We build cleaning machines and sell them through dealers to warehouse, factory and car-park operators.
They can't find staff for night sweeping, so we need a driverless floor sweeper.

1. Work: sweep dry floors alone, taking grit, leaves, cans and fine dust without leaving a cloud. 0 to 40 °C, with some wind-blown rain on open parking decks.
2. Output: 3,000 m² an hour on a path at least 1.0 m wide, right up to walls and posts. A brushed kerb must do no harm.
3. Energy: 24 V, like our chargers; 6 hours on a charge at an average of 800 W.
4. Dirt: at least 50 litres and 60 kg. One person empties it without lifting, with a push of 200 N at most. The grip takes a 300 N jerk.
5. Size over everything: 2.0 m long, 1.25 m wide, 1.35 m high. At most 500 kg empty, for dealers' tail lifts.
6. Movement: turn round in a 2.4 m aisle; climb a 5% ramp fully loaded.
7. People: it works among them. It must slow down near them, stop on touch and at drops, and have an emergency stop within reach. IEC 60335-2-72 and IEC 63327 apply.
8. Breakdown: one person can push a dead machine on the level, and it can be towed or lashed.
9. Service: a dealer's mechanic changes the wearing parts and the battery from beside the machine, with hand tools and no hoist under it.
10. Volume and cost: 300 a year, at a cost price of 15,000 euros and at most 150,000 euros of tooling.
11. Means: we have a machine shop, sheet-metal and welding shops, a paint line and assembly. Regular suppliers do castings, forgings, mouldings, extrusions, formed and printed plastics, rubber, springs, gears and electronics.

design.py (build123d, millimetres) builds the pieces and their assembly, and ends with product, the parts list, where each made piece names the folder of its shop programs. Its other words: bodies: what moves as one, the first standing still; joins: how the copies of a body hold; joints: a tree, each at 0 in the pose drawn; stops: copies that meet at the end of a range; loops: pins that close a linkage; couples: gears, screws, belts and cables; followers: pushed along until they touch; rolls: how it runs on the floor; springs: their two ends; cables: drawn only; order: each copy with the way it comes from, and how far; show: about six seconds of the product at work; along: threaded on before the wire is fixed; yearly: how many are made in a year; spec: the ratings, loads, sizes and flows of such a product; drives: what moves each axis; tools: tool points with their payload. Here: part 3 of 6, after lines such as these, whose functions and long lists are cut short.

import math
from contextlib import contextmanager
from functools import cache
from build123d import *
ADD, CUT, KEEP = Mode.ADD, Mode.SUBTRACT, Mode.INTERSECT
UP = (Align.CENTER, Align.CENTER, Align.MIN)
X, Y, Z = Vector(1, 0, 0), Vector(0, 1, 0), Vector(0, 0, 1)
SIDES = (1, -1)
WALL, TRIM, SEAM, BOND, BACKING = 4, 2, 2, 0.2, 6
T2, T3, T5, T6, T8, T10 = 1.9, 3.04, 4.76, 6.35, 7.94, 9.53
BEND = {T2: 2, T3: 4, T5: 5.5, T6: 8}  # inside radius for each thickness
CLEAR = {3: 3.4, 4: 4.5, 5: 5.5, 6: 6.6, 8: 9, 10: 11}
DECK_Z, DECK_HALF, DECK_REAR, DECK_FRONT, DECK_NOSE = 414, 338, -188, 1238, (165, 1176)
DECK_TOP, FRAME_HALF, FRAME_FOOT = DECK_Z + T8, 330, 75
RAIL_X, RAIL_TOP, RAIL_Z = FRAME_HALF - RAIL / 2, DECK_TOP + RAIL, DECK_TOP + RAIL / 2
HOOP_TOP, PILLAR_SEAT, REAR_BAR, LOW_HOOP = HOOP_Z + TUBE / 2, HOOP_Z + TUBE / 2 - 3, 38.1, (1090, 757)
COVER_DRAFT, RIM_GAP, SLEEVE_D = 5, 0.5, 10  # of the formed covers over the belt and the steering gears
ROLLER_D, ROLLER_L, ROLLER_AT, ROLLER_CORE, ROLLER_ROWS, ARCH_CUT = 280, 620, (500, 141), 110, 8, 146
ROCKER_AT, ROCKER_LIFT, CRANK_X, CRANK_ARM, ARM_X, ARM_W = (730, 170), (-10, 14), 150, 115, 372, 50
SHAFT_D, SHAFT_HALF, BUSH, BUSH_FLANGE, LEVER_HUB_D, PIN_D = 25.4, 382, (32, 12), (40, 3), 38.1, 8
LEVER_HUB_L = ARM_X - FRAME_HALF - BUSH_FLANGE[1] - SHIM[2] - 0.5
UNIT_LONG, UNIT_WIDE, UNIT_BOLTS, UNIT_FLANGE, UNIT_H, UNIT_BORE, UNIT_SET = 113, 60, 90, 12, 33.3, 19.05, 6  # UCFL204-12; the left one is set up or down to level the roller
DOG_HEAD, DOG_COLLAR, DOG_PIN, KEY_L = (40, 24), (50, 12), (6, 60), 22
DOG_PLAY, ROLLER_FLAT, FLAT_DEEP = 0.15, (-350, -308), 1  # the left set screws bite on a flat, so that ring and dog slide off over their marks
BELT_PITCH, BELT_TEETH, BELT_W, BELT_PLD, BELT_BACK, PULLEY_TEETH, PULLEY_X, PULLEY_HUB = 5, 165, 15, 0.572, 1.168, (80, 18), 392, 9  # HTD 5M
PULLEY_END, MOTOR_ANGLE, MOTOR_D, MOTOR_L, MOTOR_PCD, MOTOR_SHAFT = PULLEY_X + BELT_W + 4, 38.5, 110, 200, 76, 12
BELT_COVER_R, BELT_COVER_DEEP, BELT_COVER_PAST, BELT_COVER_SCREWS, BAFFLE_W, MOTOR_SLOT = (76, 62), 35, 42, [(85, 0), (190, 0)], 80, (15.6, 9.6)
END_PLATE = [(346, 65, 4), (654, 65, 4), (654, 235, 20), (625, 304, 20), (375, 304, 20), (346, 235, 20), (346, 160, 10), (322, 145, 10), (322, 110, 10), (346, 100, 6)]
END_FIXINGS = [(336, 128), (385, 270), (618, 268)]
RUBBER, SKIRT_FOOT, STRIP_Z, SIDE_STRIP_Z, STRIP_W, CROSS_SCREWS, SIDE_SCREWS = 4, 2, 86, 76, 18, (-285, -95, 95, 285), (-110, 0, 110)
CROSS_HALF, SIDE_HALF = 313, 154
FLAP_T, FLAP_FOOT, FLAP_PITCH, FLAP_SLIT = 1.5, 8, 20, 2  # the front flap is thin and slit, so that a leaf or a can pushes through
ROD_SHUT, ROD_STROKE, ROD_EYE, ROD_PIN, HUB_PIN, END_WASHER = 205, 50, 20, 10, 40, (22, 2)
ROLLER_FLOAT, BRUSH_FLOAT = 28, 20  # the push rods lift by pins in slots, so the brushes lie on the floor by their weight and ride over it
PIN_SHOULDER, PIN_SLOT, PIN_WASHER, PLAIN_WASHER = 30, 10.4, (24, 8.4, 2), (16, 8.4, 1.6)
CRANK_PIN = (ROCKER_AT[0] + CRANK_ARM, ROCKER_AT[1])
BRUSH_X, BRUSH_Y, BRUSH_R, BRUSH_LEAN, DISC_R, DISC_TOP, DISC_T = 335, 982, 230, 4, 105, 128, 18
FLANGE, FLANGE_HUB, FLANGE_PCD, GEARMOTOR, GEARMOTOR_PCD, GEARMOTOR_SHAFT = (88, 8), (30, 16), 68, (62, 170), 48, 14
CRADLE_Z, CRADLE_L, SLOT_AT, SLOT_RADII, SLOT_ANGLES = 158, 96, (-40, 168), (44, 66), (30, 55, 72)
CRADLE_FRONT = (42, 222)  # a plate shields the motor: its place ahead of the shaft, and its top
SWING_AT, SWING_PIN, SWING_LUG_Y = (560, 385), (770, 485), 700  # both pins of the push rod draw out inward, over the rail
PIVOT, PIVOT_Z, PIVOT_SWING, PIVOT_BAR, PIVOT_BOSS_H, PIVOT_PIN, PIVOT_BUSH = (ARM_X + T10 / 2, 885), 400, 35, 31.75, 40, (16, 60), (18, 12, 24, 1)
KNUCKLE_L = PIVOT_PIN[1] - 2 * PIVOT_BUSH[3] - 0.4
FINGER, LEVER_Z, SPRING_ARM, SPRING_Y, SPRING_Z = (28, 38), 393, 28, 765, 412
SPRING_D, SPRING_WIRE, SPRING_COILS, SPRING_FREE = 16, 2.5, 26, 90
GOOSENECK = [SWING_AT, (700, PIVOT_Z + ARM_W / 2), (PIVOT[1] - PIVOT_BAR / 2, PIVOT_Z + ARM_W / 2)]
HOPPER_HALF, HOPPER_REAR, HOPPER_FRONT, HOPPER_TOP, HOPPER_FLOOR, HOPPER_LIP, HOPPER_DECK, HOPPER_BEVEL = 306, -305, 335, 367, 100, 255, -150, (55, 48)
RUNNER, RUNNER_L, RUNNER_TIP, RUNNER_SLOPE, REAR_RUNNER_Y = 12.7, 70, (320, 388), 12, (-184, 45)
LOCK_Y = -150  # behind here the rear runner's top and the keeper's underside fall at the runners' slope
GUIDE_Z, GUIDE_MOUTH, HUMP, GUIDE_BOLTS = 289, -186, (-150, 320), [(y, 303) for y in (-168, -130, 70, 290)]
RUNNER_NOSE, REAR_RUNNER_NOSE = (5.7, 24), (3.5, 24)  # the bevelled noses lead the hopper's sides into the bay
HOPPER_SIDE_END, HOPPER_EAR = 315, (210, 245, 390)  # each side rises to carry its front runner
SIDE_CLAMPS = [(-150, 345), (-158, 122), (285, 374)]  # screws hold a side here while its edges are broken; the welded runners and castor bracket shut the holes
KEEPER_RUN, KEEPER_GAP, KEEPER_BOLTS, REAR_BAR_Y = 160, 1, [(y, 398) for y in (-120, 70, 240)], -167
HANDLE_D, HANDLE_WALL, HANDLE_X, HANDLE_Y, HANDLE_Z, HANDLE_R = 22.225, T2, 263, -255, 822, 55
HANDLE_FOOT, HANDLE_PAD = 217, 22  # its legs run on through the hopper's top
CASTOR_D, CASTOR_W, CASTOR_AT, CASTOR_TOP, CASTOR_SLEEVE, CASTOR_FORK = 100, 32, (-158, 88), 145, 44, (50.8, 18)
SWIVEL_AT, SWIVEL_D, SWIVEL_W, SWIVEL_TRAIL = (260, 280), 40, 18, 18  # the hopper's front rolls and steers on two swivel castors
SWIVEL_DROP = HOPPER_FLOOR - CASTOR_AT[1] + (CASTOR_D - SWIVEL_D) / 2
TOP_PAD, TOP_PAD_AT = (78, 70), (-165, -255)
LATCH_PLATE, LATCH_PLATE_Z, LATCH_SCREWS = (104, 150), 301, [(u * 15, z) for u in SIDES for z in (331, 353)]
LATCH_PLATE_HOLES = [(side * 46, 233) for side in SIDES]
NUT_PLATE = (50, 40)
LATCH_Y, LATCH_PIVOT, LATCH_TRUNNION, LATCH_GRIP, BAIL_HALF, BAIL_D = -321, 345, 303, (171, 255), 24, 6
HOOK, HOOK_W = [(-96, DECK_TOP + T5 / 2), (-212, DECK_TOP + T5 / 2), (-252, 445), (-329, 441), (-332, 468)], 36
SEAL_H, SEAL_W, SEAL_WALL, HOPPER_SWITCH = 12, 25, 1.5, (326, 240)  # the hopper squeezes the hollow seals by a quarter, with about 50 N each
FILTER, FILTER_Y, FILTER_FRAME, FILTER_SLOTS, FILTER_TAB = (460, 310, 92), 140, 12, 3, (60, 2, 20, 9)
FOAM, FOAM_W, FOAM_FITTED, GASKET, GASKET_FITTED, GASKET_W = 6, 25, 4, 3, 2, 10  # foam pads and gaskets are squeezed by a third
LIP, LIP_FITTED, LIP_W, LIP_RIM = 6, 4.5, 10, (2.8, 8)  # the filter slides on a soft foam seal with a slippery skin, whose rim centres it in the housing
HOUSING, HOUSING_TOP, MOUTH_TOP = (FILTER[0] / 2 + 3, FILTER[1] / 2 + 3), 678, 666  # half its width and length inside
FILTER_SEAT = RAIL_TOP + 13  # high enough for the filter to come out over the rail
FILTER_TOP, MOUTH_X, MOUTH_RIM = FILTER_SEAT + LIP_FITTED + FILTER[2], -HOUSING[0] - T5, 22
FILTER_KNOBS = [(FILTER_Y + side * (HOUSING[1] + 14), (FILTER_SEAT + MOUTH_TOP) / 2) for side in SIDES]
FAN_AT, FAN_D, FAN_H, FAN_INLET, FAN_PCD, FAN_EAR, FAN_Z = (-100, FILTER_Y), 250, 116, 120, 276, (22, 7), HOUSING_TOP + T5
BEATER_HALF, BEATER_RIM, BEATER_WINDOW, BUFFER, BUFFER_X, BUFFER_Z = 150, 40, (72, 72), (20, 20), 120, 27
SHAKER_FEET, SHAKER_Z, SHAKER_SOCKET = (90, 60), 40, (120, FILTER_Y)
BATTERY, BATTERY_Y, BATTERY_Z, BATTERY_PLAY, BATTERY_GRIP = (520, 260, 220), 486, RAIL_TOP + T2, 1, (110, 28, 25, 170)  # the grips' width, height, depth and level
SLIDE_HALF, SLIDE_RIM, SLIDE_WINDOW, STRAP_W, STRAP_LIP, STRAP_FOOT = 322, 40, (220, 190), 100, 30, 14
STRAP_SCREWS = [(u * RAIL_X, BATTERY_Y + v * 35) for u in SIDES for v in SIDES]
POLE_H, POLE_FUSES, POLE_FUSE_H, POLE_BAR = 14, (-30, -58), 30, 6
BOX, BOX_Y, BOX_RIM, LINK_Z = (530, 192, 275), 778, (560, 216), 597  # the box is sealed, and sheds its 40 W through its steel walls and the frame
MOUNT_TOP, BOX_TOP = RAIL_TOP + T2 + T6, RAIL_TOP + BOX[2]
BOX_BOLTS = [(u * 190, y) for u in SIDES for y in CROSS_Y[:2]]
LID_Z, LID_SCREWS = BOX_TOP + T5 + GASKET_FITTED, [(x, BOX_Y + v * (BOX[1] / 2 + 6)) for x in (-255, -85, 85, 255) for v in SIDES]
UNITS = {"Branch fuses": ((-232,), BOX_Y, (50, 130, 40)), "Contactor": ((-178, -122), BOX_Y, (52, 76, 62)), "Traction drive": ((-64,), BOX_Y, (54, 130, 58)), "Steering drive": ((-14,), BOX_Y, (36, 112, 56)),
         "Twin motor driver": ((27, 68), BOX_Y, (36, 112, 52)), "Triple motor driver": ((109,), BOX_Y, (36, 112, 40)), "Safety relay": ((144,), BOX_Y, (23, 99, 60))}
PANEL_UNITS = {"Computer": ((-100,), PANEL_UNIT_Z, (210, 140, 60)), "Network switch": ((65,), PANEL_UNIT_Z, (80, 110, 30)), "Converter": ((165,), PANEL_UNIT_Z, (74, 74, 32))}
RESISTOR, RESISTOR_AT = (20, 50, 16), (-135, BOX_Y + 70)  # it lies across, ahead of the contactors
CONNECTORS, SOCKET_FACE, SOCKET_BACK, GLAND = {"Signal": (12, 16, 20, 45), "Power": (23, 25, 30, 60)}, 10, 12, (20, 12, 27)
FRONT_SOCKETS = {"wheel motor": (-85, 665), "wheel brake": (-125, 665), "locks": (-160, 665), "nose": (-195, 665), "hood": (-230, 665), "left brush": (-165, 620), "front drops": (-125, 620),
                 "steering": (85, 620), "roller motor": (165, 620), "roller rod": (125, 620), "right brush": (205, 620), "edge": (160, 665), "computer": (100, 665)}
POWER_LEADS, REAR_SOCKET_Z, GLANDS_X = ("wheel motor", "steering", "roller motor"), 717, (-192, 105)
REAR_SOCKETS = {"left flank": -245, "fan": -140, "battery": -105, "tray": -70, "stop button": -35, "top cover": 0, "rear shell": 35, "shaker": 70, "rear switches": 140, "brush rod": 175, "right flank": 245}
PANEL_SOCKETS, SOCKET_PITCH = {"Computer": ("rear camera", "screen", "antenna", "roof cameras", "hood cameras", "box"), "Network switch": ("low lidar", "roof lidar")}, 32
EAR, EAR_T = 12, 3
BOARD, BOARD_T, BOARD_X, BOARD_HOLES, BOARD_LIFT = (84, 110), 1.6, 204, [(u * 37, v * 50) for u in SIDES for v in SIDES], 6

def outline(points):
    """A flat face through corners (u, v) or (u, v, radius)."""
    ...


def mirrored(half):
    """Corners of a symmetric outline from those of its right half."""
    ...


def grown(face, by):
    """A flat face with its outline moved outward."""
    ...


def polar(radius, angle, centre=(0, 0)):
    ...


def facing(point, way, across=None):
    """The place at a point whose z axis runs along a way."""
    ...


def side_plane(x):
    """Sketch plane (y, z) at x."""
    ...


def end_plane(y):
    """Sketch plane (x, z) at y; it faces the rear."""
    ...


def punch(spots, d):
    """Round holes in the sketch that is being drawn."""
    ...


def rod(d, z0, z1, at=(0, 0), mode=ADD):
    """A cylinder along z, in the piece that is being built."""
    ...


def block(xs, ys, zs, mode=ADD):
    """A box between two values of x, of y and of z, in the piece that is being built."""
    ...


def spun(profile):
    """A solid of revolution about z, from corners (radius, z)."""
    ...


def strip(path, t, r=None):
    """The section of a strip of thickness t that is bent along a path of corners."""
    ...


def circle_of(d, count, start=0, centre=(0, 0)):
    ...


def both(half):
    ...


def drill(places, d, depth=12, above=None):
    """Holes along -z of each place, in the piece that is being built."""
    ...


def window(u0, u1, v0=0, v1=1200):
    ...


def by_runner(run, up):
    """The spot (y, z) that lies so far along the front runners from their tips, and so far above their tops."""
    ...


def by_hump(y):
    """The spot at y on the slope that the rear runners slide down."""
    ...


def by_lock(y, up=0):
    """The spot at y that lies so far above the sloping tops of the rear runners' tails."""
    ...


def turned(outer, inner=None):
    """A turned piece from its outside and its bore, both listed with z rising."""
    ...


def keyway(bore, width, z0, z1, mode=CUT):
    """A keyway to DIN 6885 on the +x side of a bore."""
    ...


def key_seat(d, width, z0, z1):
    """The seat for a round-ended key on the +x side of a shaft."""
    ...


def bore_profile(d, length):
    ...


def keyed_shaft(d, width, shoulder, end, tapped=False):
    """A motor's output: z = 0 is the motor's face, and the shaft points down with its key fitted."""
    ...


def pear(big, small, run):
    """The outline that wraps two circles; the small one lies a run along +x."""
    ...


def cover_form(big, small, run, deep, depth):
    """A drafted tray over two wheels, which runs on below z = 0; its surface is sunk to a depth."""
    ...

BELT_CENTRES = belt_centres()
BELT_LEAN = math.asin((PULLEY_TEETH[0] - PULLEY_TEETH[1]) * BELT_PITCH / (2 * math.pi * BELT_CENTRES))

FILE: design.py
MOTOR_AT = polar(BELT_CENTRES, MOTOR_ANGLE, ROLLER_AT)
MOTOR_SCREWS = circle_of(MOTOR_PCD, 4, MOTOR_ANGLE + 45, MOTOR_AT)
BELT_COVER, BELT_COVER_END = (*BELT_COVER_R, BELT_CENTRES, BELT_COVER_DEEP), round(BELT_CENTRES) + BELT_COVER_PAST
UNIT_SPOTS = [(ROLLER_AT[0] + side * UNIT_BOLTS / 2, ROLLER_AT[1]) for side in SIDES]
SHAFT_HOLE, LEVER_PIN_X = SHAFT_D + 0.3, ARM_X - LEVER_HUB_L / 2
ROLLER_SHAFT, DOG_PIN_X = (-ARM_X - 2, PULLEY_END), (ROLLER_L - DOG_HEAD[1]) / 2
ROLLER_KEY = (PULLEY_END - 2 - KEY_L, PULLEY_END - 2)


def make_roller():
    with BuildPart() as roller:
        with BuildSketch():
            Circle(ROLLER_CORE / 2)
            with PolarLocations(0, ROLLER_ROWS):
                add(outline(mirrored([(5, ROLLER_CORE / 2 - 5), (11, ROLLER_D / 2 - 0.5)])))
        extrude(amount=ROLLER_L / 2, both=True)
        rod(ROLLER_CORE - 16, *both(ROLLER_L / 2 - 40), mode=CUT)
        for side in SIDES:
            rod(DOG_HEAD[0] + 0.3, side * ROLLER_L / 2, side * (ROLLER_L / 2 - 40), mode=CUT)
            block(both(DOG_PIN[1] / 2 + 2), both(DOG_PIN[0] / 2 + 0.2), (side * ROLLER_L / 2, side * (ROLLER_L / 2 - DOG_HEAD[1])), CUT)
    return roller.part


def make_roller_shaft():
    """It runs through the roller from bearing to bearing, and carries the pulley; z = 0 is the roller's middle."""
    with BuildPart() as shaft:
        rod(UNIT_BORE - 0.02, *ROLLER_SHAFT)
        drill([facing((0, 0, DOG_PIN_X), X)], DOG_PIN[0], UNIT_BORE)
        add(key_seat(UNIT_BORE, 6, *ROLLER_KEY), mode=CUT)
        block((UNIT_BORE / 2 - FLAT_DEEP, UNIT_BORE), both(UNIT_BORE), ROLLER_FLAT, CUT)
    return shaft.part


def dog_profiles():
    """A sleeve that centres the roller on its shaft; z = 0 bears on the roller's end."""
    (head, deep), (collar, thick) = DOG_HEAD, DOG_COLLAR
    outer = [(head / 2 - 1.5, -deep), (head / 2, 1.5 - deep), (head / 2, 0), (collar / 2, 0), (collar / 2, thick - 0.5), (collar / 2 - 0.5, thick)]
    return outer, [(r, z - deep) for r, z in bore_profile(UNIT_BORE + DOG_PLAY, deep + thick)]


def make_drive_dog():
    """The right one is pinned and drives the roller; the left one is pushed up to the roller, whatever its length, and held by a set screw."""
    with BuildPart() as dog:
        add(turned(*dog_profiles()))
        drill([facing((0, 0, -DOG_HEAD[1] / 2), X)], DOG_PIN[0], DOG_HEAD[0])
        drill([facing((0, 0, DOG_COLLAR[1] / 2), Y)], 6, 0, DOG_COLLAR[0])
    return dog.part


def make_key():
    with BuildPart() as key:
        with BuildSketch():
            SlotOverall(KEY_L - 0.04, 5.98)
        extrude(amount=6)
    return key.part


def make_unit_housing():
    """Housing and outer ring of the flanged bearing unit."""
    with BuildPart() as housing:
        with BuildSketch():
            Circle(UNIT_WIDE / 2)
            with GridLocations(UNIT_BOLTS, 0, 2, 1):
                Circle((UNIT_LONG - UNIT_BOLTS) / 2)
            add(outline(mirrored([(12.3, -27.3), (UNIT_BOLTS / 2 + 4.7, -10.4), (UNIT_BOLTS / 2 + 4.7, 10.4), (12.3, 27.3)])))
        extrude(amount=UNIT_FLANGE)
        rod(UNIT_WIDE - 4, UNIT_FLANGE, 24.5)
        add(spun([(0, 0), (26, 0), (26, 6.5), (14.15, 6.5), (14.15, 11), (18, 15), (14.15, 19), (14.15, 30), (0, 30)]), mode=CUT)
        drill([Pos(side * UNIT_BOLTS / 2, 0) for side in SIDES], 12, 30)
    return housing.part


UNIT_GRUB = UNIT_H - 4.5


def make_unit_ring():
    with BuildPart() as ring:
        add(turned([(14.1, 2.3), (14.1, 11.05), (17.9, 15), (14.1, 18.95), (14.1, UNIT_H)], [(UNIT_BORE / 2, 2.3), (UNIT_BORE / 2, UNIT_H)]))
        drill([facing((0, 0, UNIT_GRUB), Y)], 6, 0, 20)
    return ring.part


def rocker_outline():
    with BuildSketch() as arm:
        add(outline([(ROLLER_AT[0] - 64, ROLLER_AT[1] - 33, 20), (ROLLER_AT[0] + 64, ROLLER_AT[1] - 33, 40), (ROCKER_AT[0] + 28, ROCKER_AT[1] - 24, 24), (ROCKER_AT[0] + 28, ROCKER_AT[1] + 28, 24), (ROLLER_AT[0] - 64, ROLLER_AT[1] + 33, 20)]))
    return arm.sketch


def rocker_holes():
    punch([ROCKER_AT], SHAFT_HOLE)
    punch([ROLLER_AT], 35)


def make_rocker_arm():
    with BuildPart() as arm:
        with BuildSketch(Plane.YZ):
            add(rocker_outline())
            rocker_holes()
            with Locations(*UNIT_SPOTS):
                SlotOverall(CLEAR[10] + 2 * UNIT_SET, CLEAR[10], rotation=90, mode=CUT)
        extrude(amount=T10)
    return arm.part


def make_motor_arm():
    with BuildPart() as arm:
        with BuildSketch(Plane.YZ):
            add(rocker_outline())
            add(outline([(ROCKER_AT[0] - 110, ROCKER_AT[1]), (ROCKER_AT[0] + 28, ROCKER_AT[1]), (MOTOR_AT[0] + 44, MOTOR_AT[1]), (MOTOR_AT[0] - 44, MOTOR_AT[1])]))
            with Locations(ROLLER_AT):  # the back of the belt cover
                add(pear(*BELT_COVER[:3]), rotation=MOTOR_ANGLE)
            rocker_holes()
            punch(UNIT_SPOTS, 10)
            punch([polar(run, MOTOR_ANGLE, ROLLER_AT) for run, _ in BELT_COVER_SCREWS], 6)
            with Locations(MOTOR_AT):
                SlotOverall(48, 42, rotation=MOTOR_ANGLE, mode=CUT)
            with Locations(*MOTOR_SCREWS):  # slots to tighten the belt
                SlotOverall(*MOTOR_SLOT, rotation=MOTOR_ANGLE, mode=CUT)
        extrude(amount=T10)
    return arm.part


def make_belt_cover():
    """Its upper end is open, so that it slides off through the lower door; a baffle on the arm shuts that end."""
    with BuildPart() as cover:
        add(cover_form(*BELT_COVER, 0))
        add(cover_form(*BELT_COVER, WALL), mode=CUT)
        split(bisect_by=Plane.XY.offset(RIM_GAP))
        split(bisect_by=side_plane(BELT_COVER_END), keep=Keep.BOTTOM)
        drill([Pos(*spot, BELT_COVER_DEEP) for spot in BELT_COVER_SCREWS], CLEAR[6], 1, 2 * WALL)
    return cover.part


def make_belt_baffle():
    with BuildPart() as baffle:
        with BuildSketch(Plane.YZ):
            add(outline(mirrored([(BAFFLE_W / 2, 0), (BAFFLE_W / 2 - 3, BELT_COVER_DEEP, 8)])))
        extrude(amount=T3)
    return baffle.part


def pin_slot(spot, travel):
    """The slot that a push rod's pin rides in, upward or downward from its place, in the sketch that is being drawn."""
    with Locations((spot[0], spot[1] + travel / 2)):
        SlotOverall(abs(travel) + ROD_PIN + 0.05, PIN_SLOT, rotation=90, mode=CUT)


def make_crank():
    (y, z), (tip, _) = ROCKER_AT, CRANK_PIN
    with BuildPart() as crank:
        with BuildSketch(Plane.YZ):
            add(outline([(y - 26, z - 28, 24), (tip + 16, z - 16, 12), (tip + 16, z + ROLLER_FLOAT + 16, 12), (y - 26, z + 28, 24)]))
            punch([ROCKER_AT], SHAFT_HOLE)
            pin_slot(CRANK_PIN, ROLLER_FLOAT)
        extrude(amount=T10)
    return crank.part


CRANK_PIN_X = CRANK_X + T10 + LEVER_HUB_L / 2


def make_cross_shaft():
    with BuildPart() as shaft:
        rod(SHAFT_D, *both(SHAFT_HALF))
        drill([facing((0, 0, z), X) for z in (*both(LEVER_PIN_X), CRANK_PIN_X)], PIN_D, SHAFT_D)
    return shaft.part


def lever_hub_profiles():
    return [(LEVER_HUB_D / 2, 0), (LEVER_HUB_D / 2, LEVER_HUB_L)], bore_profile(SHAFT_D + 0.1, LEVER_HUB_L)


def make_lever_hub():
    """Its pin hole is drilled and reamed after welding, in a jig that holds the lever."""
    with BuildPart() as hub:
        add(turned(*lever_hub_profiles()))
        drill([facing((0, 0, LEVER_HUB_L / 2), X)], PIN_D, LEVER_HUB_D)
    return hub.part

def bush_profiles():
    r, (flange, thick), low = BUSH[0] / 2 + 0.09, BUSH_FLANGE, BUSH_FLANGE[1] - BUSH[1]
    return [(r - 0.6, low), (r, low + 1), (r, 0), (flange / 2, 0), (flange / 2, thick)], [(u, v + low) for u, v in bore_profile(SHAFT_D + 0.3, BUSH[1])]


def make_bush():
    return turned(*bush_profiles())


def make_roller_motor():
    with BuildPart() as case:
        rod(MOTOR_D, 0, MOTOR_L)
        fillet(case.edges().sort_by(Axis.Z)[-1], 10)
        rod(40, 0, -3)
        rod(20, MOTOR_L, MOTOR_L + 12)
        rod(MOTOR_SHAFT + 4.1, -3, 20, mode=CUT)
        drill([Pos(*spot) for spot in circle_of(MOTOR_PCD, 4, 45)], 6, 14)
    return case.part


def make_roller_motor_shaft():
    return keyed_shaft(MOTOR_SHAFT, 4, ARM_X + PULLEY_HUB - PULLEY_X, ARM_X - PULLEY_END)


def belt_point(run, out):
    """The point so far along the belt from the top of the large pulley, and so far outside its pitch line."""
    big, small = (n * BELT_PITCH / (2 * math.pi) for n in PULLEY_TEETH)
    span, top = BELT_CENTRES * math.cos(BELT_LEAN), math.pi / 2 - BELT_LEAN
    for centre, r, start, wrap in ((0, big, top, 0), (BELT_CENTRES, small, top, 2 * top), (0, big, -top, 2 * math.pi - 2 * top)):
        turn = min(run / r, wrap)
        if run <= r * wrap + span:
            a, on = start - turn, run - r * turn
            return centre + (r + out) * math.cos(a) + on * math.sin(a), (r + out) * math.sin(a) - on * math.cos(a)
        run -= r * wrap + span


def make_belt():
    tooth = [(-1.5, 0), (-0.8, 1.9), (0.8, 1.9), (1.5, 0)]
    inside = [belt_point((k + 0.5) * BELT_PITCH + u, 0.1 - BELT_PLD - deep) for k in range(BELT_TEETH) for u, deep in tooth]
    with BuildPart() as belt:
        with BuildSketch():
            add(pear(*(n * BELT_PITCH / (2 * math.pi) + BELT_BACK for n in PULLEY_TEETH), BELT_CENTRES))
            add(outline(inside), mode=CUT)
        extrude(amount=BELT_W)
    return belt.part


def pulley(teeth, bore, key, hub, first_groove):
    """An HTD pulley; z = 0 is the end of its hub."""
    r, face = teeth * BELT_PITCH / (2 * math.pi) - BELT_PLD, (PULLEY_HUB, PULLEY_HUB + BELT_W + 2)
    groove = [(-1.7, 0), (-0.95, 2.1), (0.95, 2.1), (1.7, 0)]
    with BuildPart() as wheel:
        with BuildSketch(Plane.XY.offset(face[0])):
            add(outline([polar(r - deep, first_groove + 360 * (k + u / BELT_PITCH) / teeth) for k in range(teeth) for u, deep in groove]))
        extrude(amount=face[1] - face[0])
        rod(hub, 0, face[1] + 2)
        if teeth < 40:
            for z in (face[0] - 1.5, face[1]):
                rod(2 * r + 7, z, z + 1.5)
        rod(bore, 0, face[1] + 2, mode=CUT)
        keyway(bore, key, 0, face[1] + 2)
        drill([facing((0, 0, 3.7), Y)], 6, 0, hub)
    return wheel.part


def groove_angle(run, centre):
    """Where the belt's tooth nearest to a run along it lies on a pulley."""
    u, v = belt_point((run // BELT_PITCH + 0.5) * BELT_PITCH, 0)
    return math.degrees(math.atan2(v, u - centre))


def make_roller_pulley():
    return pulley(PULLEY_TEETH[0], UNIT_BORE, 6, 34, groove_angle((BELT_TEETH - 10) * BELT_PITCH, 0))


def make_motor_pulley():
    return pulley(PULLEY_TEETH[1], MOTOR_SHAFT, 4, 24, groove_angle(BELT_CENTRES + 2 * BELT_PITCH, BELT_CENTRES))


def make_end_plate():
    reach = math.dist(ROLLER_AT, ROCKER_AT)
    start = math.degrees(math.atan2(ROLLER_AT[1] - ROCKER_AT[1], ROLLER_AT[0] - ROCKER_AT[0]))
    with BuildPart() as plate:
        with BuildSketch(Plane.YZ):
            add(outline(END_PLATE))
            SlotArc(Edge.make_three_point_arc(*(polar(reach, start - lift, ROCKER_AT) for lift in (ROCKER_LIFT[0], 0, ROCKER_LIFT[1]))), UNIT_BORE + UNIT_SET, mode=CUT)
            punch(END_FIXINGS, CLEAR[6])
            punch([(ROLLER_AT[0] + y, SIDE_STRIP_Z) for y in SIDE_SCREWS], CLEAR[4])
        extrude(amount=T3)
    return plate.part


def hung_strip(screws, half, low, thick):
    """A skirt or its clamp strip, about the line of its screws."""
    with BuildPart() as band:
        with BuildSketch():
            add(outline(mirrored([(half, low, 2), (half, STRIP_W / 2, 2)])))
            punch([(u, 0) for u in screws], CLEAR[4])
        extrude(amount=thick)
    return band.part


def make_cross_skirt():
    return hung_strip(CROSS_SCREWS, CROSS_HALF, SKIRT_FOOT - STRIP_Z, RUBBER)


def make_front_flap():
    with BuildPart() as flap:
        add(hung_strip(CROSS_SCREWS, CROSS_HALF, FLAP_FOOT - STRIP_Z, FLAP_T))
        with BuildSketch():
            with Locations((0, -(STRIP_Z + STRIP_W) / 2 - 2)):
                with GridLocations(FLAP_PITCH, 0, int(2 * CROSS_HALF / FLAP_PITCH) - 1, 1):
                    SlotOverall(STRIP_Z - STRIP_W, FLAP_SLIT, rotation=90)
        extrude(amount=FLAP_T, mode=CUT)
    return flap.part


def make_side_skirt():
    return hung_strip(SIDE_SCREWS, SIDE_HALF, SKIRT_FOOT - SIDE_STRIP_Z, RUBBER)


def make_cross_strip():
    return hung_strip(CROSS_SCREWS, CROSS_HALF, -STRIP_W / 2, T3)


def make_side_strip():
    return hung_strip(SIDE_SCREWS, SIDE_HALF, -STRIP_W / 2, T3)


def rod_eye(z0, z1):
    """An eye about the x axis, and its neck."""
    with Locations(Rot(0, 90, 0)):
        Cylinder(11, ROD_EYE - 0.2)
    block(both(8), both(8), (z0, z1))
    drill([Rot(0, 90, 0)], ROD_PIN + 0.05, ROD_EYE)


def make_push_rod_case():
    """The push rod's case from its rear eye, along z."""
    with BuildPart() as case:
        rod_eye(0, 24)
        with BuildSketch(Plane.XY.offset(24)):
            with Locations((0, 19)):
                SlotOverall(78, 38, rotation=90)
        extrude(amount=28)
        rod(34, 52, ROD_SHUT - 48)
        rod(36, 52, 125, (0, 38))
        rod(18.1, 130, ROD_SHUT, mode=CUT)
        rod(26.1, ROD_SHUT - 130, ROD_SHUT - 120 + ROD_STROKE, mode=CUT)
    return case.part


def make_push_rod_ram():
    with BuildPart() as ram:
        rod_eye(-14, 0)
        rod(18, -14, -120)
        rod(26, -120, -130)
    return ram.part


# ======== Side brushes

BRUSH_FRAME = Pos(0, BRUSH_Y, BRUSH_R * math.sin(math.radians(BRUSH_LEAN)) + 0.5) * Rot(-BRUSH_LEAN, 0, 0)
CRADLE_HALF, FLANGE_TOP = ARM_X + T10 + T5 - BRUSH_X, DISC_TOP + FLANGE[1] + FLANGE_HUB[1]
CRADLE_BOLTS = [tuple((BRUSH_FRAME * Pos(0, *polar(r, SLOT_ANGLES[1], SLOT_AT))).position)[1:] for r in SLOT_RADII]


SPRING_POST = polar(SPRING_ARM, -PIVOT_SWING / 2)
SPRING_ENDS = [(PIVOT[0] + SPRING_POST[0], y, SPRING_Z) for y in (SPRING_Y + 3, PIVOT[1] + SPRING_POST[1] - 3)]
SPRING_L = math.dist(*SPRING_ENDS)


def make_brush_arm():
    """The finger under its end stops the head's swing both ways."""
    with BuildPart() as arm:
        with BuildSketch(Plane.YZ):
            add(strip(GOOSENECK, ARM_W, 30))
            add(window(*(PIVOT[1] - r for r in FINGER[::-1]), LEVER_Z - 1, PIVOT_Z))
            with Locations(SWING_AT):
                Circle(27)
            with Locations((SWING_PIN[0], SWING_PIN[1] - BRUSH_FLOAT)):
                SlotCenterToCenter(2 * BRUSH_FLOAT, 30, rotation=90)
            punch([SWING_AT], SHAFT_HOLE)
            pin_slot(SWING_PIN, -BRUSH_FLOAT)
            punch([(SPRING_Y, SPRING_Z)], 6)
        extrude(amount=T10)
    return arm.part


def pivot_block(length, bore):
    with BuildPart() as bar:
        block(both(PIVOT_BAR / 2), both(PIVOT_BAR / 2), (0, length))
        rod(bore, 0, length, mode=CUT)
    return bar.part


def make_pivot_boss():
    return pivot_block(PIVOT_BOSS_H, 12)


def make_knuckle():
    return pivot_block(KNUCKLE_L, PIVOT_BUSH[0])


def make_pivot_bush():
    d, long, flange, thick = PIVOT_BUSH
    return turned([(d / 2 + 0.02, thick - long), (d / 2 + 0.02, 0), (flange / 2, 0), (flange / 2, thick)], [(PIVOT_PIN[0] / 2 + 0.03, z) for z in (thick - long, thick)])


def make_spring_lever():
    """A plate round the knuckle, with an ear for the spring and a notch for the arm's finger; +x is outward."""
    (near, far), half, rim_ = FINGER, T10 / 2, PIVOT_BAR / 2 + 6
    shut = [(half, -far), (half, 2 - near)]
    swung = [tuple(Vector(-u, v).rotate(Axis.Z, -PIVOT_SWING))[:2] for u, v in shut]
    with BuildPart() as lever_:
        with BuildSketch():
            add(outline([(-rim_, rim_, 4), (-rim_ - 12, -rim_, 3), *swung, *shut[::-1], (half + 10, 2 - far, 3), (SPRING_POST[0] + 8, SPRING_POST[1] - 4, 8), (rim_, rim_, 4)]))
            Rectangle(PIVOT_BAR + 0.3, PIVOT_BAR + 0.3, mode=CUT)
            punch([SPRING_POST], 6)
        extrude(amount=T5 / 2, both=True)
    return lever_.part


def make_head_link():
    """It leads from the knuckle down to the cradle."""
    face, top, foot = PIVOT[1] + PIVOT_BAR / 2, LEVER_Z - 3, PIVOT_Z - PIVOT_PIN[1] + 3
    y, z = (sum(pair) / 2 for pair in zip(*CRADLE_BOLTS))
    with BuildPart() as link_:
        with BuildSketch(Plane.YZ):
            add(outline([(face, foot), (y - 22, z - 24, 24), (y + 40, z + 4, 24), (face + 24, top, 20), (face, top)]))
            punch(CRADLE_BOLTS, 8)
        extrude(amount=T10 / 2, both=True)
    return link_.part


def make_swing_spring():
    """An extension spring, from hook to hook."""
    return ring(SPRING_D, SPRING_D - 2 * SPRING_WIRE, 0, SPRING_L)


def make_cradle():
    x, floor, top, half = CRADLE_HALF - T5 / 2, CRADLE_Z + T5 / 2, SLOT_AT[1] + SLOT_RADII[1] + 14, CRADLE_L / 2
    with BuildPart() as cradle:
        with BuildSketch(Plane.XZ):
            add(strip([(-x, top), (-x, floor), (x, floor), (x, top)], T5))
        extrude(amount=half, both=True)
        with BuildSketch(Plane.YZ):
            add(outline([(-half, CRADLE_Z), (half, CRADLE_Z), (half, CRADLE_Z + 30, 20), (half - 40, top, 30), (-half, top, 4)]))
            for r in SLOT_RADII:  # curved slots set the brush's lean
                SlotArc(Edge.make_three_point_arc(*(polar(r, a, SLOT_AT) for a in SLOT_ANGLES)), CLEAR[8], mode=CUT)
        extrude(amount=CRADLE_HALF, both=True, mode=KEEP)
        drill([Pos(0, 0, floor)], 30.3)
        drill([Pos(*spot, floor) for spot in circle_of(GEARMOTOR_PCD, 4, 45)], CLEAR[5])
    return cradle.part


def make_cradle_front():
    (y, top), half = CRADLE_FRONT, CRADLE_HALF - T5
    with BuildPart() as plate:
        with BuildSketch(end_plane(y)):
            add(outline(mirrored([(half, CRADLE_Z + T5, BEND[T5]), (half, top, 4)])))
        extrude(amount=T3 / 2, both=True)
    return plate.part


def make_brush_motor():
    d, long = GEARMOTOR
    with BuildPart() as case:
        rod(d, 0, 62)
        rod(d - 4, 62, long)
        fillet(case.edges().sort_by(Axis.Z)[-1], 5)
        rod(30, 0, -3)
        rod(GEARMOTOR_SHAFT + 4.1, -3, 20, mode=CUT)
        drill([Pos(*spot) for spot in circle_of(GEARMOTOR_PCD, 4, 45)], 5, 10)
    return case.part


def make_brush_motor_shaft():
    return keyed_shaft(GEARMOTOR_SHAFT, 5, FLANGE_TOP - CRADLE_Z - T5, DISC_TOP + 0.5 - CRADLE_Z - T5, True)


def flange_profiles():
    (d, thick), (hub, high) = FLANGE, FLANGE_HUB
    return [(d / 2 - 0.5, 0), (d / 2, 0.5), (d / 2, thick - 0.5), (d / 2 - 0.5, thick), (hub / 2, thick), (hub / 2, thick + high - 0.5), (hub / 2 - 0.5, thick + high)], bore_profile(GEARMOTOR_SHAFT, thick + high)


def make_brush_flange():
    with BuildPart() as flange:
        add(turned(*flange_profiles()))
        keyway(GEARMOTOR_SHAFT, 5, 0, FLANGE[1] + FLANGE_HUB[1])
        drill([Pos(*spot) for spot in circle_of(FLANGE_PCD, 4, 45)], 6)
    return flange.part


def make_brush_disc():
    low = DISC_TOP - DISC_T
    with BuildPart() as disc:
        add(spun([(16, low), (DISC_R, low), (DISC_R, DISC_TOP - 8), (DISC_R - 10, DISC_TOP, 6), (16, DISC_TOP)]))
        drill([Pos(*spot, low) for spot in circle_of(FLANGE_PCD, 4, 45)], CLEAR[6], DISC_T)
    return disc.part


def make_bristles():
    low = DISC_TOP - DISC_T
    return spun([(DISC_R - 22, low), (BRUSH_R - 24, 0), (BRUSH_R, 0), (BRUSH_R - 2, 5), (DISC_R, low)])


# ======== Hopper

def hopper_path(inset):
    """The hopper's skin from the side, from its top deck round to its lip."""
    rear, floor, cut = HOPPER_REAR + inset, HOPPER_FLOOR + inset, inset * 0.4
    return [(HOPPER_DECK, HOPPER_TOP - inset), (rear, HOPPER_TOP - inset), (rear, HOPPER_FLOOR + HOPPER_BEVEL[1] + cut), (HOPPER_REAR + HOPPER_BEVEL[0] + cut, floor), (HOPPER_FRONT - inset, floor), (HOPPER_FRONT - inset, HOPPER_LIP)]


def make_hopper_pan():
    with BuildPart() as pan:
        with BuildSketch(Plane.YZ):
            add(strip(hopper_path(T2 / 2), T2))
        extrude(amount=HOPPER_HALF - T2, both=True)
        drill([facing((x, HOPPER_REAR, z), Y) for x, z in LATCH_SCREWS], CLEAR[6])
        drill([Pos(side * HANDLE_X, HANDLE_Y, HOPPER_TOP) for side in SIDES], 22.5)
        drill([Pos(side * SWIVEL_AT[0], SWIVEL_AT[1], HOPPER_FLOOR) for side in SIDES], CLEAR[8])
    return pan.part


def make_hopper_side():
    foot, crest, top = HOPPER_EAR
    front = [(HOPPER_FRONT, HOPPER_LIP), (HOPPER_SIDE_END, HOPPER_LIP), (HOPPER_SIDE_END, top, 4), (crest, top, 10), (foot, HOPPER_TOP, 10)]
    with BuildPart() as side:
        with BuildSketch(Plane.YZ):
            add(outline([(*p, BEND[T2] + T2) for p in hopper_path(0)[1:-1]] + front))
            punch(SIDE_CLAMPS, CLEAR[5])
        extrude(amount=T2 / 2, both=True)
    return side.part


def make_runner():
    """The front runner; +x is outward."""
    half, (off, long) = RUNNER / 2, RUNNER_NOSE
    with BuildPart() as runner:
        with BuildSketch():
            add(outline([(-half, -RUNNER_L), (half, -RUNNER_L), (half, -long), (half - off, 0), (-half, 0)]))
        extrude(amount=half, both=True)
    return runner.part


def rear_runner_blank():
    rear, tip = REAR_RUNNER_Y
    with BuildPart() as blank:
        with BuildSketch(Plane.YZ):
            add(outline([(*by_hump(rear), 3), by_hump(tip), (tip, HOPPER_TOP), (*by_lock(LOCK_Y), 40), (*by_lock(rear), 3)]))
        extrude(amount=RUNNER / 2, both=True)
    return blank.part


def make_rear_runner():
    """A wedge: its underside slides on the guide's hump, and its top lies under the keeper; at the tail the two faces are parallel."""
    (rear, tip), (off, long), half = REAR_RUNNER_Y, REAR_RUNNER_NOSE, RUNNER / 2
    with BuildPart() as runner:
        add(rear_runner_blank())
        with BuildSketch():
            add(outline(mirrored([(half, rear), (half, tip - long), (half - off, tip)])))
        extrude(amount=DECK_Z, mode=KEEP)
    return runner.part


def make_guide():
    """The rear runner lies on the hump at its mouth; the front runner climbs its ramp, and stops against the horn."""
    horn, top = by_runner(0, 4), by_runner(0, -RUNNER)
    foot = (top[0] - (top[1] - HUMP[1]) / math.tan(math.radians(RUNNER_SLOPE)), HUMP[1])
    with BuildPart() as guide:
        with BuildSketch(Plane.YZ):
            add(outline([(GUIDE_MOUTH, GUIDE_Z, 3), (horn[0] + 22, GUIDE_Z, 3), (horn[0] + 22, horn[1], 3), (*horn, 3), top, (*foot, 40), (*HUMP, 40), (*by_hump(GUIDE_MOUTH), 3)]))
            punch(GUIDE_BOLTS, 6)
        extrude(amount=RUNNER / 2, both=True)
    return guide.part


def make_keeper():
    """The upper rail. It bears on the deck and keeps the front runner down, so that a pull on the handle can't tip the hopper; its sloping tail locks the latched hopper home, and takes the latch's pull to the rear bar."""
    bar, step, level = DECK_Z - REAR_BAR, REAR_BAR_Y + REAR_BAR / 2 + 6, HOPPER_TOP + KEEPER_GAP
    low, end = by_runner(-KEEPER_RUN, KEEPER_GAP), by_runner(-3, KEEPER_GAP)
    with BuildPart() as keeper:
        with BuildSketch(Plane.YZ):
            add(outline([(GUIDE_MOUTH, bar, 1), (*by_lock(GUIDE_MOUTH, KEEPER_GAP), 3), (LOCK_Y, level, 40), (REAR_RUNNER_Y[1] + 10, level, 40), (*low, 40), (*end, 2), (end[0], DECK_Z, 3), (step, DECK_Z, 3), (step, bar, 3)]))
            punch(KEEPER_BOLTS, 6)
        extrude(amount=RUNNER / 2, both=True)
    return keeper.part


def make_seal():
    """A hollow D section with an adhesive back."""
    with BuildPart() as seal:
        with BuildSketch(Plane.YZ):
            add(section := outline(mirrored([(SEAL_W / 2, 0), (SEAL_W / 2, SEAL_H, SEAL_H - 3)])))
            add(grown(section, -SEAL_WALL), mode=CUT)
        extrude(amount=HOPPER_HALF, both=True)
    return seal.part


def make_top_pad():
    with BuildPart() as pad:
        with BuildSketch():
            RectangleRounded(*TOP_PAD, 3)
        extrude(amount=T2)
    return pad.part


def make_handle_foot():
    side, rear, inner, front = HOPPER_HALF - T2, HOPPER_REAR + T2, HANDLE_X - HANDLE_PAD, HANDLE_Y + HANDLE_PAD
    with BuildPart() as foot:
        with BuildSketch():
            add(outline([(inner, rear), (side, rear), (side, front), (inner, front, HANDLE_PAD - 2)]))
        extrude(amount=T5 / 2, both=True)
    return foot.part


def make_handle():
    with BuildPart() as handle:
        with BuildLine(end_plane(HANDLE_Y)):
            FilletPolyline((HANDLE_X, HANDLE_FOOT), (HANDLE_X, HANDLE_Z), (-HANDLE_X, HANDLE_Z), (-HANDLE_X, HANDLE_FOOT), radius=HANDLE_R)
        with BuildSketch(Plane((HANDLE_X, HANDLE_Y, HANDLE_FOOT))):
            Circle(HANDLE_D / 2)
            Circle(HANDLE_D / 2 - HANDLE_WALL, mode=CUT)
        sweep()
    return handle.part


def make_latch_plate():
    with BuildPart() as plate:
        with BuildSketch(end_plane(HOPPER_REAR)):
            with Locations((0, LATCH_PLATE_Z)):
                RectangleRounded(*LATCH_PLATE, 3)
            punch(LATCH_SCREWS, CLEAR[5])
            punch(LATCH_PLATE_HOLES, CLEAR[4])
        extrude(amount=T3)
    return plate.part


def make_nut_plate():
    with BuildPart() as plate:
        with BuildSketch(end_plane(HOPPER_REAR + T2 + T6)):
            with Locations((0, sum(z for _, z in LATCH_SCREWS) / len(LATCH_SCREWS))):
                RectangleRounded(*NUT_PLATE, 3)
            punch(LATCH_SCREWS, 5)
        extrude(amount=T6)
    return plate.part


def make_castor_bracket():
    """A fork of flat bar; z = 0 is the height of the axle."""
    top, half, (wide, below) = CASTOR_TOP - CASTOR_AT[1] + T5 / 2, (CASTOR_SLEEVE + T5) / 2, CASTOR_FORK
    with BuildPart() as bracket:
        with BuildSketch(Plane.XZ):
            add(strip(mirrored([(half, -below), (half, top)]), T5))
        extrude(amount=wide / 2, both=True)
        drill([Rot(0, 90, 0)], CLEAR[10], CASTOR_SLEEVE)
    return bracket.part


def make_castor_sleeve():
    low, high = ((CASTOR_SLEEVE + way * (CASTOR_W + 0.4)) / 2 for way in (-1, 1))
    return turned([(11, 0), (11, low), (8, low), (8, high), (11, high), (11, CASTOR_SLEEVE)], [(5.1, 0), (5.1, CASTOR_SLEEVE)])


def make_castor_wheel():
    r, h = CASTOR_D / 2, CASTOR_W / 2
    return spun([(8.05, -h), (16, -h), (19, 6 - h), (r - 16, 6 - h), (r - 13, -h), (r, -h, 8), (r, h, 8), (r - 13, h), (r - 16, h - 6), (19, h - 6), (16, h), (8.05, h)])


def make_swivel_stem():
    """Stem and upper race of a swivel castor; z = 0 bears on the hopper's floor."""
    return spun([(0, 15), (4, 15), (4, 0), (15, 0), (15, -4), (4, -4), (4, -9.1), (7, -9.1), (7, -11), (0, -11)])


def make_swivel_fork():
    half = SWIVEL_W / 2 + 0.2
    with BuildPart() as fork:
        rod(32, -4.05, -9.05)
        with BuildSketch(Plane.YZ):
            add(outline([(11, -9), (-11, -9), (-SWIVEL_TRAIL - 7, -SWIVEL_DROP - 6, 6), (-SWIVEL_TRAIL + 5, -SWIVEL_DROP - 6, 6)]))
        extrude(amount=half + 2, both=True)
        block(both(half), both(40), (-9.05, -60), CUT)
        rod(8.1, 0, -10, mode=CUT)
        with Locations(facing((0, -SWIVEL_TRAIL, -SWIVEL_DROP), X)):
            Cylinder(2.5, 2 * half + 6)
    return fork.part


def make_swivel_wheel():
    r, h = SWIVEL_D / 2, SWIVEL_W / 2
    return spun([(2.55, -h), (r, -h, 3), (r, h, 3), (2.55, h)])


LATCH_FACE = HOPPER_REAR - T3
BAIL_Y, HOOK_SLOPE = LATCH_Y + 4, (HOOK[2][1] - HOOK[3][1]) / (HOOK[2][0] - HOOK[3][0])
BAIL_AT = (BAIL_Y, HOOK[3][1] + (BAIL_Y - HOOK[3][0]) * HOOK_SLOPE + (T5 + BAIL_D) / 2 * math.hypot(1, HOOK_SLOPE))
TRUNNION_AT = (LATCH_Y + 2, LATCH_TRUNNION)  # past centre


def make_latch_base():
    with BuildPart() as base:
        block(both(23), (LATCH_FACE, LATCH_FACE - 2.5), (LATCH_PIVOT - 21, LATCH_PIVOT + 22))
        with BuildSketch(Plane.YZ):
            add(outline([(LATCH_FACE, LATCH_PIVOT - 21), (LATCH_FACE, LATCH_PIVOT + 20), (LATCH_Y - 9, LATCH_PIVOT + 9, 7), (LATCH_Y - 9, LATCH_PIVOT - 9, 7)]))
        extrude(amount=8, both=True)
        block(both(5.1), (LATCH_FACE - 2.5, LATCH_Y - 10), (LATCH_PIVOT - 22, LATCH_PIVOT + 22), CUT)
        drill([facing((0, LATCH_Y, LATCH_PIVOT), X)], 6.1)
        drill([facing((x, LATCH_FACE, z), Y) for x, z in LATCH_SCREWS], CLEAR[5])
    return base.part


def latch_tang(mode):
    """The lever's T-shaped end, inside its plastic grip."""
    low, high = LATCH_GRIP
    block(both(5), (LATCH_Y - 5, LATCH_Y + 5), (low + 2, high), mode)
    block(both(19), (LATCH_Y - 5, LATCH_Y + 5), (low + 2, low + 6), mode)


def make_latch_lever():
    with BuildPart() as lever:
        with BuildSketch(Plane.YZ):
            add(outline([(LATCH_Y - 8, LATCH_GRIP[1]), (LATCH_Y + 8, LATCH_GRIP[1]), (LATCH_Y + 10.5, LATCH_TRUNNION, 40), (LATCH_Y + 8, LATCH_PIVOT + 8, 7), (LATCH_Y - 8, LATCH_PIVOT + 8, 7)]))
            punch([TRUNNION_AT], 11.1)
        extrude(amount=5, both=True)
        latch_tang(ADD)
        with Locations(facing((0, LATCH_Y, LATCH_PIVOT), X)):
            Cylinder(3, 20)
    return lever.part


def make_latch_grip():
    low, high = LATCH_GRIP
    with BuildPart() as grip:
        with BuildSketch(end_plane(LATCH_Y)):
            add(outline(mirrored([(22, low, 3), (22, low + 8, 3), (8.5, low + 8, 2), (8.5, high)])))
        extrude(amount=8, both=True)
        latch_tang(CUT)
    return grip.part


def make_latch_bail():
    trunnion, top = Vector(0, *TRUNNION_AT), Vector(0, *BAIL_AT)
    plane = Plane(trunnion, x_dir=X, z_dir=X.cross(top - trunnion))
    with BuildPart() as bail:
        with BuildLine(plane):
            FilletPolyline((BAIL_HALF, -22), (BAIL_HALF, (top - trunnion).length), (-BAIL_HALF, (top - trunnion).length), (-BAIL_HALF, -22), radius=5)
        with BuildSketch(Plane(plane.from_local_coords((BAIL_HALF, -22, 0)), z_dir=plane.y_dir)):
            Circle(BAIL_D / 2)
        sweep()
        with Locations(facing(trunnion, X)):
            Cylinder(5.5, 2 * BAIL_HALF + 14)
        for side, run in ((side, run) for side in SIDES for run in (-11, 5.4)):  # nuts that set its length
            with BuildSketch(Plane(plane.from_local_coords((side * BAIL_HALF, run, 0)), x_dir=X, z_dir=plane.y_dir)):
                RegularPolygon(5, 6, major_radius=False)
            extrude(amount=5.6)
    return bail.part


# ======== Filter, fan, battery and electrics

FAN_SCREWS = circle_of(FAN_PCD, 3, 30, FAN_AT)
SHAKER_SCREWS = [(u * SHAKER_FEET[0] / 2, v * SHAKER_FEET[1] / 2) for u in SIDES for v in SIDES]


def buffer_seats(half):
    """The places of the beater's rubber buffers on two planes, looking outward."""
    return [facing((u * BUFFER_X, FILTER_Y + v * half, FILTER_TOP + BUFFER_Z), Y * v) for u in SIDES for v in SIDES]


def make_housing_side():
    with BuildPart() as side:
        block((-HOUSING[0], HOUSING[0] + T2), both(T2 / 2), (DECK_TOP, HOUSING_TOP))
        drill([facing((x, 0, FILTER_TOP + BUFFER_Z), Y) for x in both(BUFFER_X)], CLEAR[6])
    return side.part


def make_housing_end():
    with BuildPart() as end:
        block((HOUSING[0], HOUSING[0] + T2), both(HOUSING[1]), (DECK_TOP, HOUSING_TOP))
    return end.part


def housing_plan(more):
    return window(-HOUSING[0], HOUSING[0] + more, *both(HOUSING[1] + more))


def make_housing_top():
    with BuildPart() as top:
        with BuildSketch(Plane.XY.offset(HOUSING_TOP)):
            with Locations((0, FILTER_Y)):
                add(housing_plan(T2))
            punch([FAN_AT], FAN_INLET)
            punch(FAN_SCREWS, 6)
            punch([SHAKER_SOCKET], CONNECTORS["Signal"][1] + 0.2)
        extrude(amount=T5)
    return top.part


def make_filter_seat():
    with BuildPart() as seat_:
        with BuildSketch(Plane((0, FILTER_Y, FILTER_SEAT))):
            add(housing_plan(0))
            RectangleRounded(*(size - 2 * FILTER_FRAME for size in FILTER[:2]), 4, mode=CUT)
        extrude(amount=-T3)
    return seat_.part


def make_filter_guide():
    """It holds the filter down on its seal; its mouth is bevelled."""
    with BuildPart() as guide:
        with BuildSketch(Plane.XZ):
            add(outline([(-HOUSING[0], 3), (20 - HOUSING[0], 0), (FILTER[0] / 2, 0), (FILTER[0] / 2, 12), (-HOUSING[0], 12)]))
        extrude(amount=T10 / 2, both=True)
    return guide.part


def mouth_outline(more):
    return window(FILTER_Y - HOUSING[1] - more, FILTER_Y + HOUSING[1] + more, FILTER_SEAT - more, MOUTH_TOP + more)


def make_housing_mouth():
    with BuildPart() as mouth:
        with BuildSketch(side_plane(MOUTH_X)):
            add(outline([(FILTER_Y + side * (HOUSING[1] + MOUTH_RIM), z, 3) for side, z in ((-1, DECK_TOP), (1, DECK_TOP), (1, FAN_Z), (-1, FAN_Z))]))
            add(mouth_outline(0), mode=CUT)
            punch(FILTER_KNOBS, 6)
        extrude(amount=T5)
    return mouth.part


def make_filter_hatch():
    with BuildPart() as hatch:
        with BuildSketch(side_plane(MOUTH_X - GASKET_FITTED)):
            with Locations((FILTER_Y, FILTER_KNOBS[0][1])):
                RectangleRounded(2 * (HOUSING[1] + MOUTH_RIM), MOUTH_TOP - FILTER_SEAT + 2 * GASKET_W + 2, 6)
            punch(FILTER_KNOBS, CLEAR[6])
        extrude(amount=-T3)
    return hatch.part


def make_hatch_gasket():
    with BuildPart() as gasket:
        with BuildSketch(side_plane(MOUTH_X - GASKET_FITTED)):
            add(mouth_outline(GASKET_W))
            add(mouth_outline(0), mode=CUT)
        extrude(amount=GASKET)
    return gasket.part


def make_filter():
    """Its pleats end level with the top of its frame. A tab draws it out, and stops it against the hatch."""
    wide, long, high = FILTER
    half, folds = wide / 2 - FILTER_FRAME, 48
    zigzag = [(half * (2 * k / folds - 1), 4 + (high - 16) * (k % 2)) for k in range(folds + 1)]
    with BuildPart() as panel_:
        with BuildSketch(Plane.XZ):
            add(outline(zigzag + [(u, v + 14) for u, v in zigzag[::-1]]))
        extrude(amount=long / 2 - FILTER_FRAME, both=True)
        split(bisect_by=Plane.XY.offset(high), keep=Keep.BOTTOM)
        with BuildSketch():
            Rectangle(wide, long)
            Rectangle(2 * half, long - 2 * FILTER_FRAME, mode=CUT)
        extrude(amount=high)
        broad, thick, drop, reach = FILTER_TAB
        block((-wide / 2, -wide / 2 - reach), both(broad / 2), (high - thick, high))
        block((-wide / 2 - reach, -wide / 2 - reach + thick), both(broad / 2), (high - drop, high))
    return panel_.part


def make_filter_gasket():
    with BuildPart() as lip:
        with BuildSketch(Plane.XY.offset(-LIP)):
            Rectangle(*(size + 2 * LIP_RIM[0] for size in FILTER[:2]))
            Rectangle(*(size + 2 * (LIP_RIM[0] - LIP_W) for size in FILTER[:2]), mode=CUT)
        extrude(amount=LIP + LIP_RIM[1])
        block(both(FILTER[0] / 2), both(FILTER[1] / 2), (0, FILTER[2]), CUT)
    return lip.part


def make_beater():
    """A grid that lies on the pleats and carries the shaker; it hangs on rubber, so the housing stays still."""
    half = HOUSING[1] - BUFFER[1] - T5 / 2
    with BuildPart() as beater:
        with BuildSketch(Plane((0, FILTER_Y, FILTER_TOP), x_dir=Y, z_dir=X)):
            add(strip(mirrored([(half, BEATER_RIM), (half, T5 / 2)]), T5))
        extrude(amount=BEATER_HALF, both=True)
        with BuildSketch(Plane((0, FILTER_Y, FILTER_TOP))):
            with Locations(*((u * (BEATER_WINDOW[0] + 26), v * (BEATER_WINDOW[1] + 8)) for u in (-1, 0, 1) for v in (-1, 0, 1) if u or v)):
                RectangleRounded(*BEATER_WINDOW, 6)
            with Locations(*SHAKER_SCREWS):
                Circle(2.5)
        extrude(amount=T5, mode=CUT)
        drill(buffer_seats(half), CLEAR[6], T5)
    return beater.part


def make_buffer_plate():
    """One end of a rubber buffer, with its tapped bush."""
    return spun([(3, 0), (BUFFER[0] / 2 - 0.3, 0), (BUFFER[0] / 2 - 0.3, 2), (4.7, 2), (4.7, 7), (0, 7), (0, 6), (3, 6)])


def make_buffer_rubber():
    r, high = BUFFER[0] / 2, BUFFER[1]
    return spun([(0, 7), (4.7, 7), (4.7, 2), (r, 2), (r, high - 2), (4.7, high - 2), (4.7, high - 7), (0, high - 7)])


def make_fan_case():
    r = FAN_D / 2
    with BuildPart() as case:
        rod(FAN_D, 0, 92)
        block((r - 70, r), (0, -r - 12), (0, 92))
        rod(100, 92, FAN_H)
        fillet(case.edges().sort_by(Axis.Z)[-1], 8)
        rod(FAN_D - 6, 12, 89, mode=CUT)
        block((r - 67, r - 3), (0, -r - 12), (12, 89), CUT)
        for z in range(19, 85, 10):
            block((r - 70, r), (-r - 10, -r - 12), (z, z + 3))
        rod(FAN_INLET, 0, 12, mode=CUT)
        rod(14.1, 89, FAN_H - 6, mode=CUT)
        with PolarLocations(FAN_PCD / 2 - 4, 3, 30):
            Box(FAN_EAR[0] + 4, FAN_EAR[0], FAN_EAR[1], align=UP)
        drill([Pos(*spot) for spot in circle_of(FAN_PCD, 3, 30)], CLEAR[6])
    return case.part


def make_impeller():
    with BuildPart() as wheel:
        rod(200, 82, 85)
        rod(14, 60, FAN_H - 6.5)
        with Locations((0, 0, 16)):
            with PolarLocations(78, 10):
                Box(46, 2, 66, rotation=(0, 0, 30), align=UP)
    return wheel.part


def make_shaker_case():
    with BuildPart() as case:
        block(both(SHAKER_FEET[0] / 2 + 9), both(SHAKER_FEET[1] / 2 + 9), (0, 12))
        with Locations(facing((0, 0, SHAKER_Z), Y)):
            Cylinder(33, 96)
        drill([facing((0, 48, SHAKER_Z), Y)], 10.1, 30)
        drill([Pos(*spot) for spot in SHAKER_SCREWS], CLEAR[5])
    return case.part


def make_shaker_weight():
    with BuildPart() as weight:
        rod(10, 18.1, 66)
        rod(32, 50, 66, (10, 0))
    return weight.part


BATTERY_POLES = [(side * 225, BATTERY_Y + 80) for side in SIDES]


def make_battery():
    wide, long, high = BATTERY
    with BuildPart() as pack:
        block(both(wide / 2), both(long / 2), (0, high))
        chamfer(pack.edges().group_by(Axis.Z)[-1] + pack.edges().group_by(Axis.Z)[0], 4)
        broad, tall, deep, level = BATTERY_GRIP
        for side in SIDES:
            block((side * wide / 2, side * (wide / 2 - deep)), both(broad / 2), (level, level + tall), CUT)
        for x, y in BATTERY_POLES:
            rod(24, high, high + POLE_H, (x, y - BATTERY_Y))
        rod(8, high, high + POLE_H, (BATTERY_POLES[1][0], BATTERY_POLES[1][1] - BATTERY_Y), CUT)
        block(both(30), (-100, -70), (high, high + POLE_H))
    return pack.part

def make_pole_fuses():
    """A bar on the plus pole, with the main fuse and the charging fuse."""
    with BuildPart() as bar:
        block(both(12), (POLE_FUSES[-1] - 13, 12), (0, POLE_BAR))
        for y in POLE_FUSES:
            block(both(11), (y - 11, y + 11), (POLE_BAR, POLE_FUSE_H))
        drill([Pos()], CLEAR[8])
    return bar.part


def make_battery_pad():
    with BuildPart() as foam:
        block(both(STRAP_W / 2 - 5), both(FOAM_W / 2), (0, FOAM))
    return foam.part


def make_battery_tray():
    y = BATTERY[1] / 2 + BATTERY_PLAY + T2 / 2
    with BuildPart() as tray:
        with BuildSketch(Plane.YZ):
            with Locations((BATTERY_Y, RAIL_TOP)):
                add(strip(mirrored([(y, SLIDE_RIM), (y, T2 / 2)]), T2))
        extrude(amount=SLIDE_HALF, both=True)
        with BuildSketch(Plane((0, BATTERY_Y, RAIL_TOP))):
            with GridLocations(BATTERY[0] / 2, 0, 2, 1):
                RectangleRounded(*SLIDE_WINDOW, 20)
        extrude(amount=T2, mode=CUT)
        drill(upward(STRAP_SCREWS, RAIL_TOP), CLEAR[6])
    return tray.part


def make_battery_strap():
    """It stops one end of the battery and holds it down; z = 0 lies on the tray."""
    x, top = BATTERY[0] / 2 + BATTERY_PLAY + T3 / 2, BATTERY[2] + FOAM_FITTED + T3 / 2
    with BuildPart() as strap:
        with BuildSketch(Plane.XZ):
            add(strip([(RAIL_X + STRAP_FOOT, T3 / 2), (x, T3 / 2), (x, top), (BATTERY[0] / 2 - STRAP_LIP, top)], T3))
        extrude(amount=STRAP_W / 2, both=True)
        drill([Pos(u, y - BATTERY_Y) for u, y in STRAP_SCREWS[:2]], CLEAR[6])
    return strap.part


BOX_HALF = BOX[0] / 2 - T2


def make_box_tray():
    x, z = BOX_HALF + T2 / 2, RAIL_TOP + T2 / 2
    with BuildPart() as tray:
        with BuildSketch(end_plane(BOX_Y)):
            add(strip(mirrored([(x, BOX_TOP), (x, z)]), T2))
        extrude(amount=BOX[1] / 2, both=True)
        drill([Pos(*spot, RAIL_TOP) for spot in BOX_BOLTS], CLEAR[6])
    return tray.part


def kind_of(lead):
    return "Power" if lead in POWER_LEADS else "Signal"


def box_wall(sockets, glands=()):
    """The plate that is welded into one end of the tray."""
    with BuildPart() as wall:
        with BuildSketch(Plane.XZ):
            add(outline(mirrored([(BOX_HALF, BOX_TOP), (BOX_HALF, RAIL_TOP + T2, BEND[T2])])))
            for lead, spot in sockets.items():
                punch([spot], CONNECTORS[kind_of(lead)][1] + 0.2)
            for x in glands:
                punch([(x, REAR_SOCKET_Z)], GLAND[0] + 0.3)
        extrude(amount=T2 / 2, both=True)
    return wall.part


def make_box_front():
    return box_wall(FRONT_SOCKETS)


def make_box_back():
    return box_wall({lead: (x, REAR_SOCKET_Z) for lead, x in REAR_SOCKETS.items()}, GLANDS_X)


def box_frame(z, size, thick, hole=None, opening=True):
    """Rim, gasket or lid of the box."""
    with BuildPart() as frame:
        with BuildSketch(Plane.XY.offset(z)):
            with Locations((0, BOX_Y)):
                RectangleRounded(*size, 6)
                if opening:
                    RectangleRounded(*(side - 8 for side in BOX[:2]), 4, mode=CUT)
            if hole:
                punch(LID_SCREWS, hole)
        extrude(amount=thick)
    return frame.part


def make_box_rim():
    return box_frame(BOX_TOP, BOX_RIM, T5, 4)


def make_box_gasket():
    return box_frame(BOX_TOP + T5, [side + 6 for side in BOX[:2]], GASKET)


def make_box_lid():
    return box_frame(LID_Z, BOX_RIM, T2, CLEAR[4], opening=False)


def unit_screws(units):
    return [(x, at + end * (size[1] + EAR) / 2) for xs, at, size in units.values() for x in xs for end in SIDES]


BOARD_SCREWS = [(BOARD_X + u, BOX_Y + v) for u, v in BOARD_HOLES]
BOX_SCREWS = unit_screws(UNITS) + [(RESISTOR_AT[0] + end * (RESISTOR[1] + EAR) / 2, RESISTOR_AT[1]) for end in SIDES]


def make_mounting_plate():
    with BuildPart() as plate:
        with BuildSketch(Plane.XY.offset(RAIL_TOP + T2)):
            with Locations((0, BOX_Y)):
                RectangleRounded(2 * BOX_HALF - 8, BOX[1] - 22, 4)
            punch(BOX_BOLTS, CLEAR[6])
            punch(BOX_SCREWS, 4)
            punch(BOARD_SCREWS, 3)
        extrude(amount=T6)
    return plate.part


def unit_sockets(name):
    """The sockets on the face of a unit of the computer panel, by their leads."""
    leads, (_, long, high) = PANEL_SOCKETS[name], PANEL_UNITS[name][2]
    return {lead: Pos(SOCKET_PITCH * ((len(leads) - 1) / 2 - k), 20 - long / 2, high) for k, lead in enumerate(leads)}
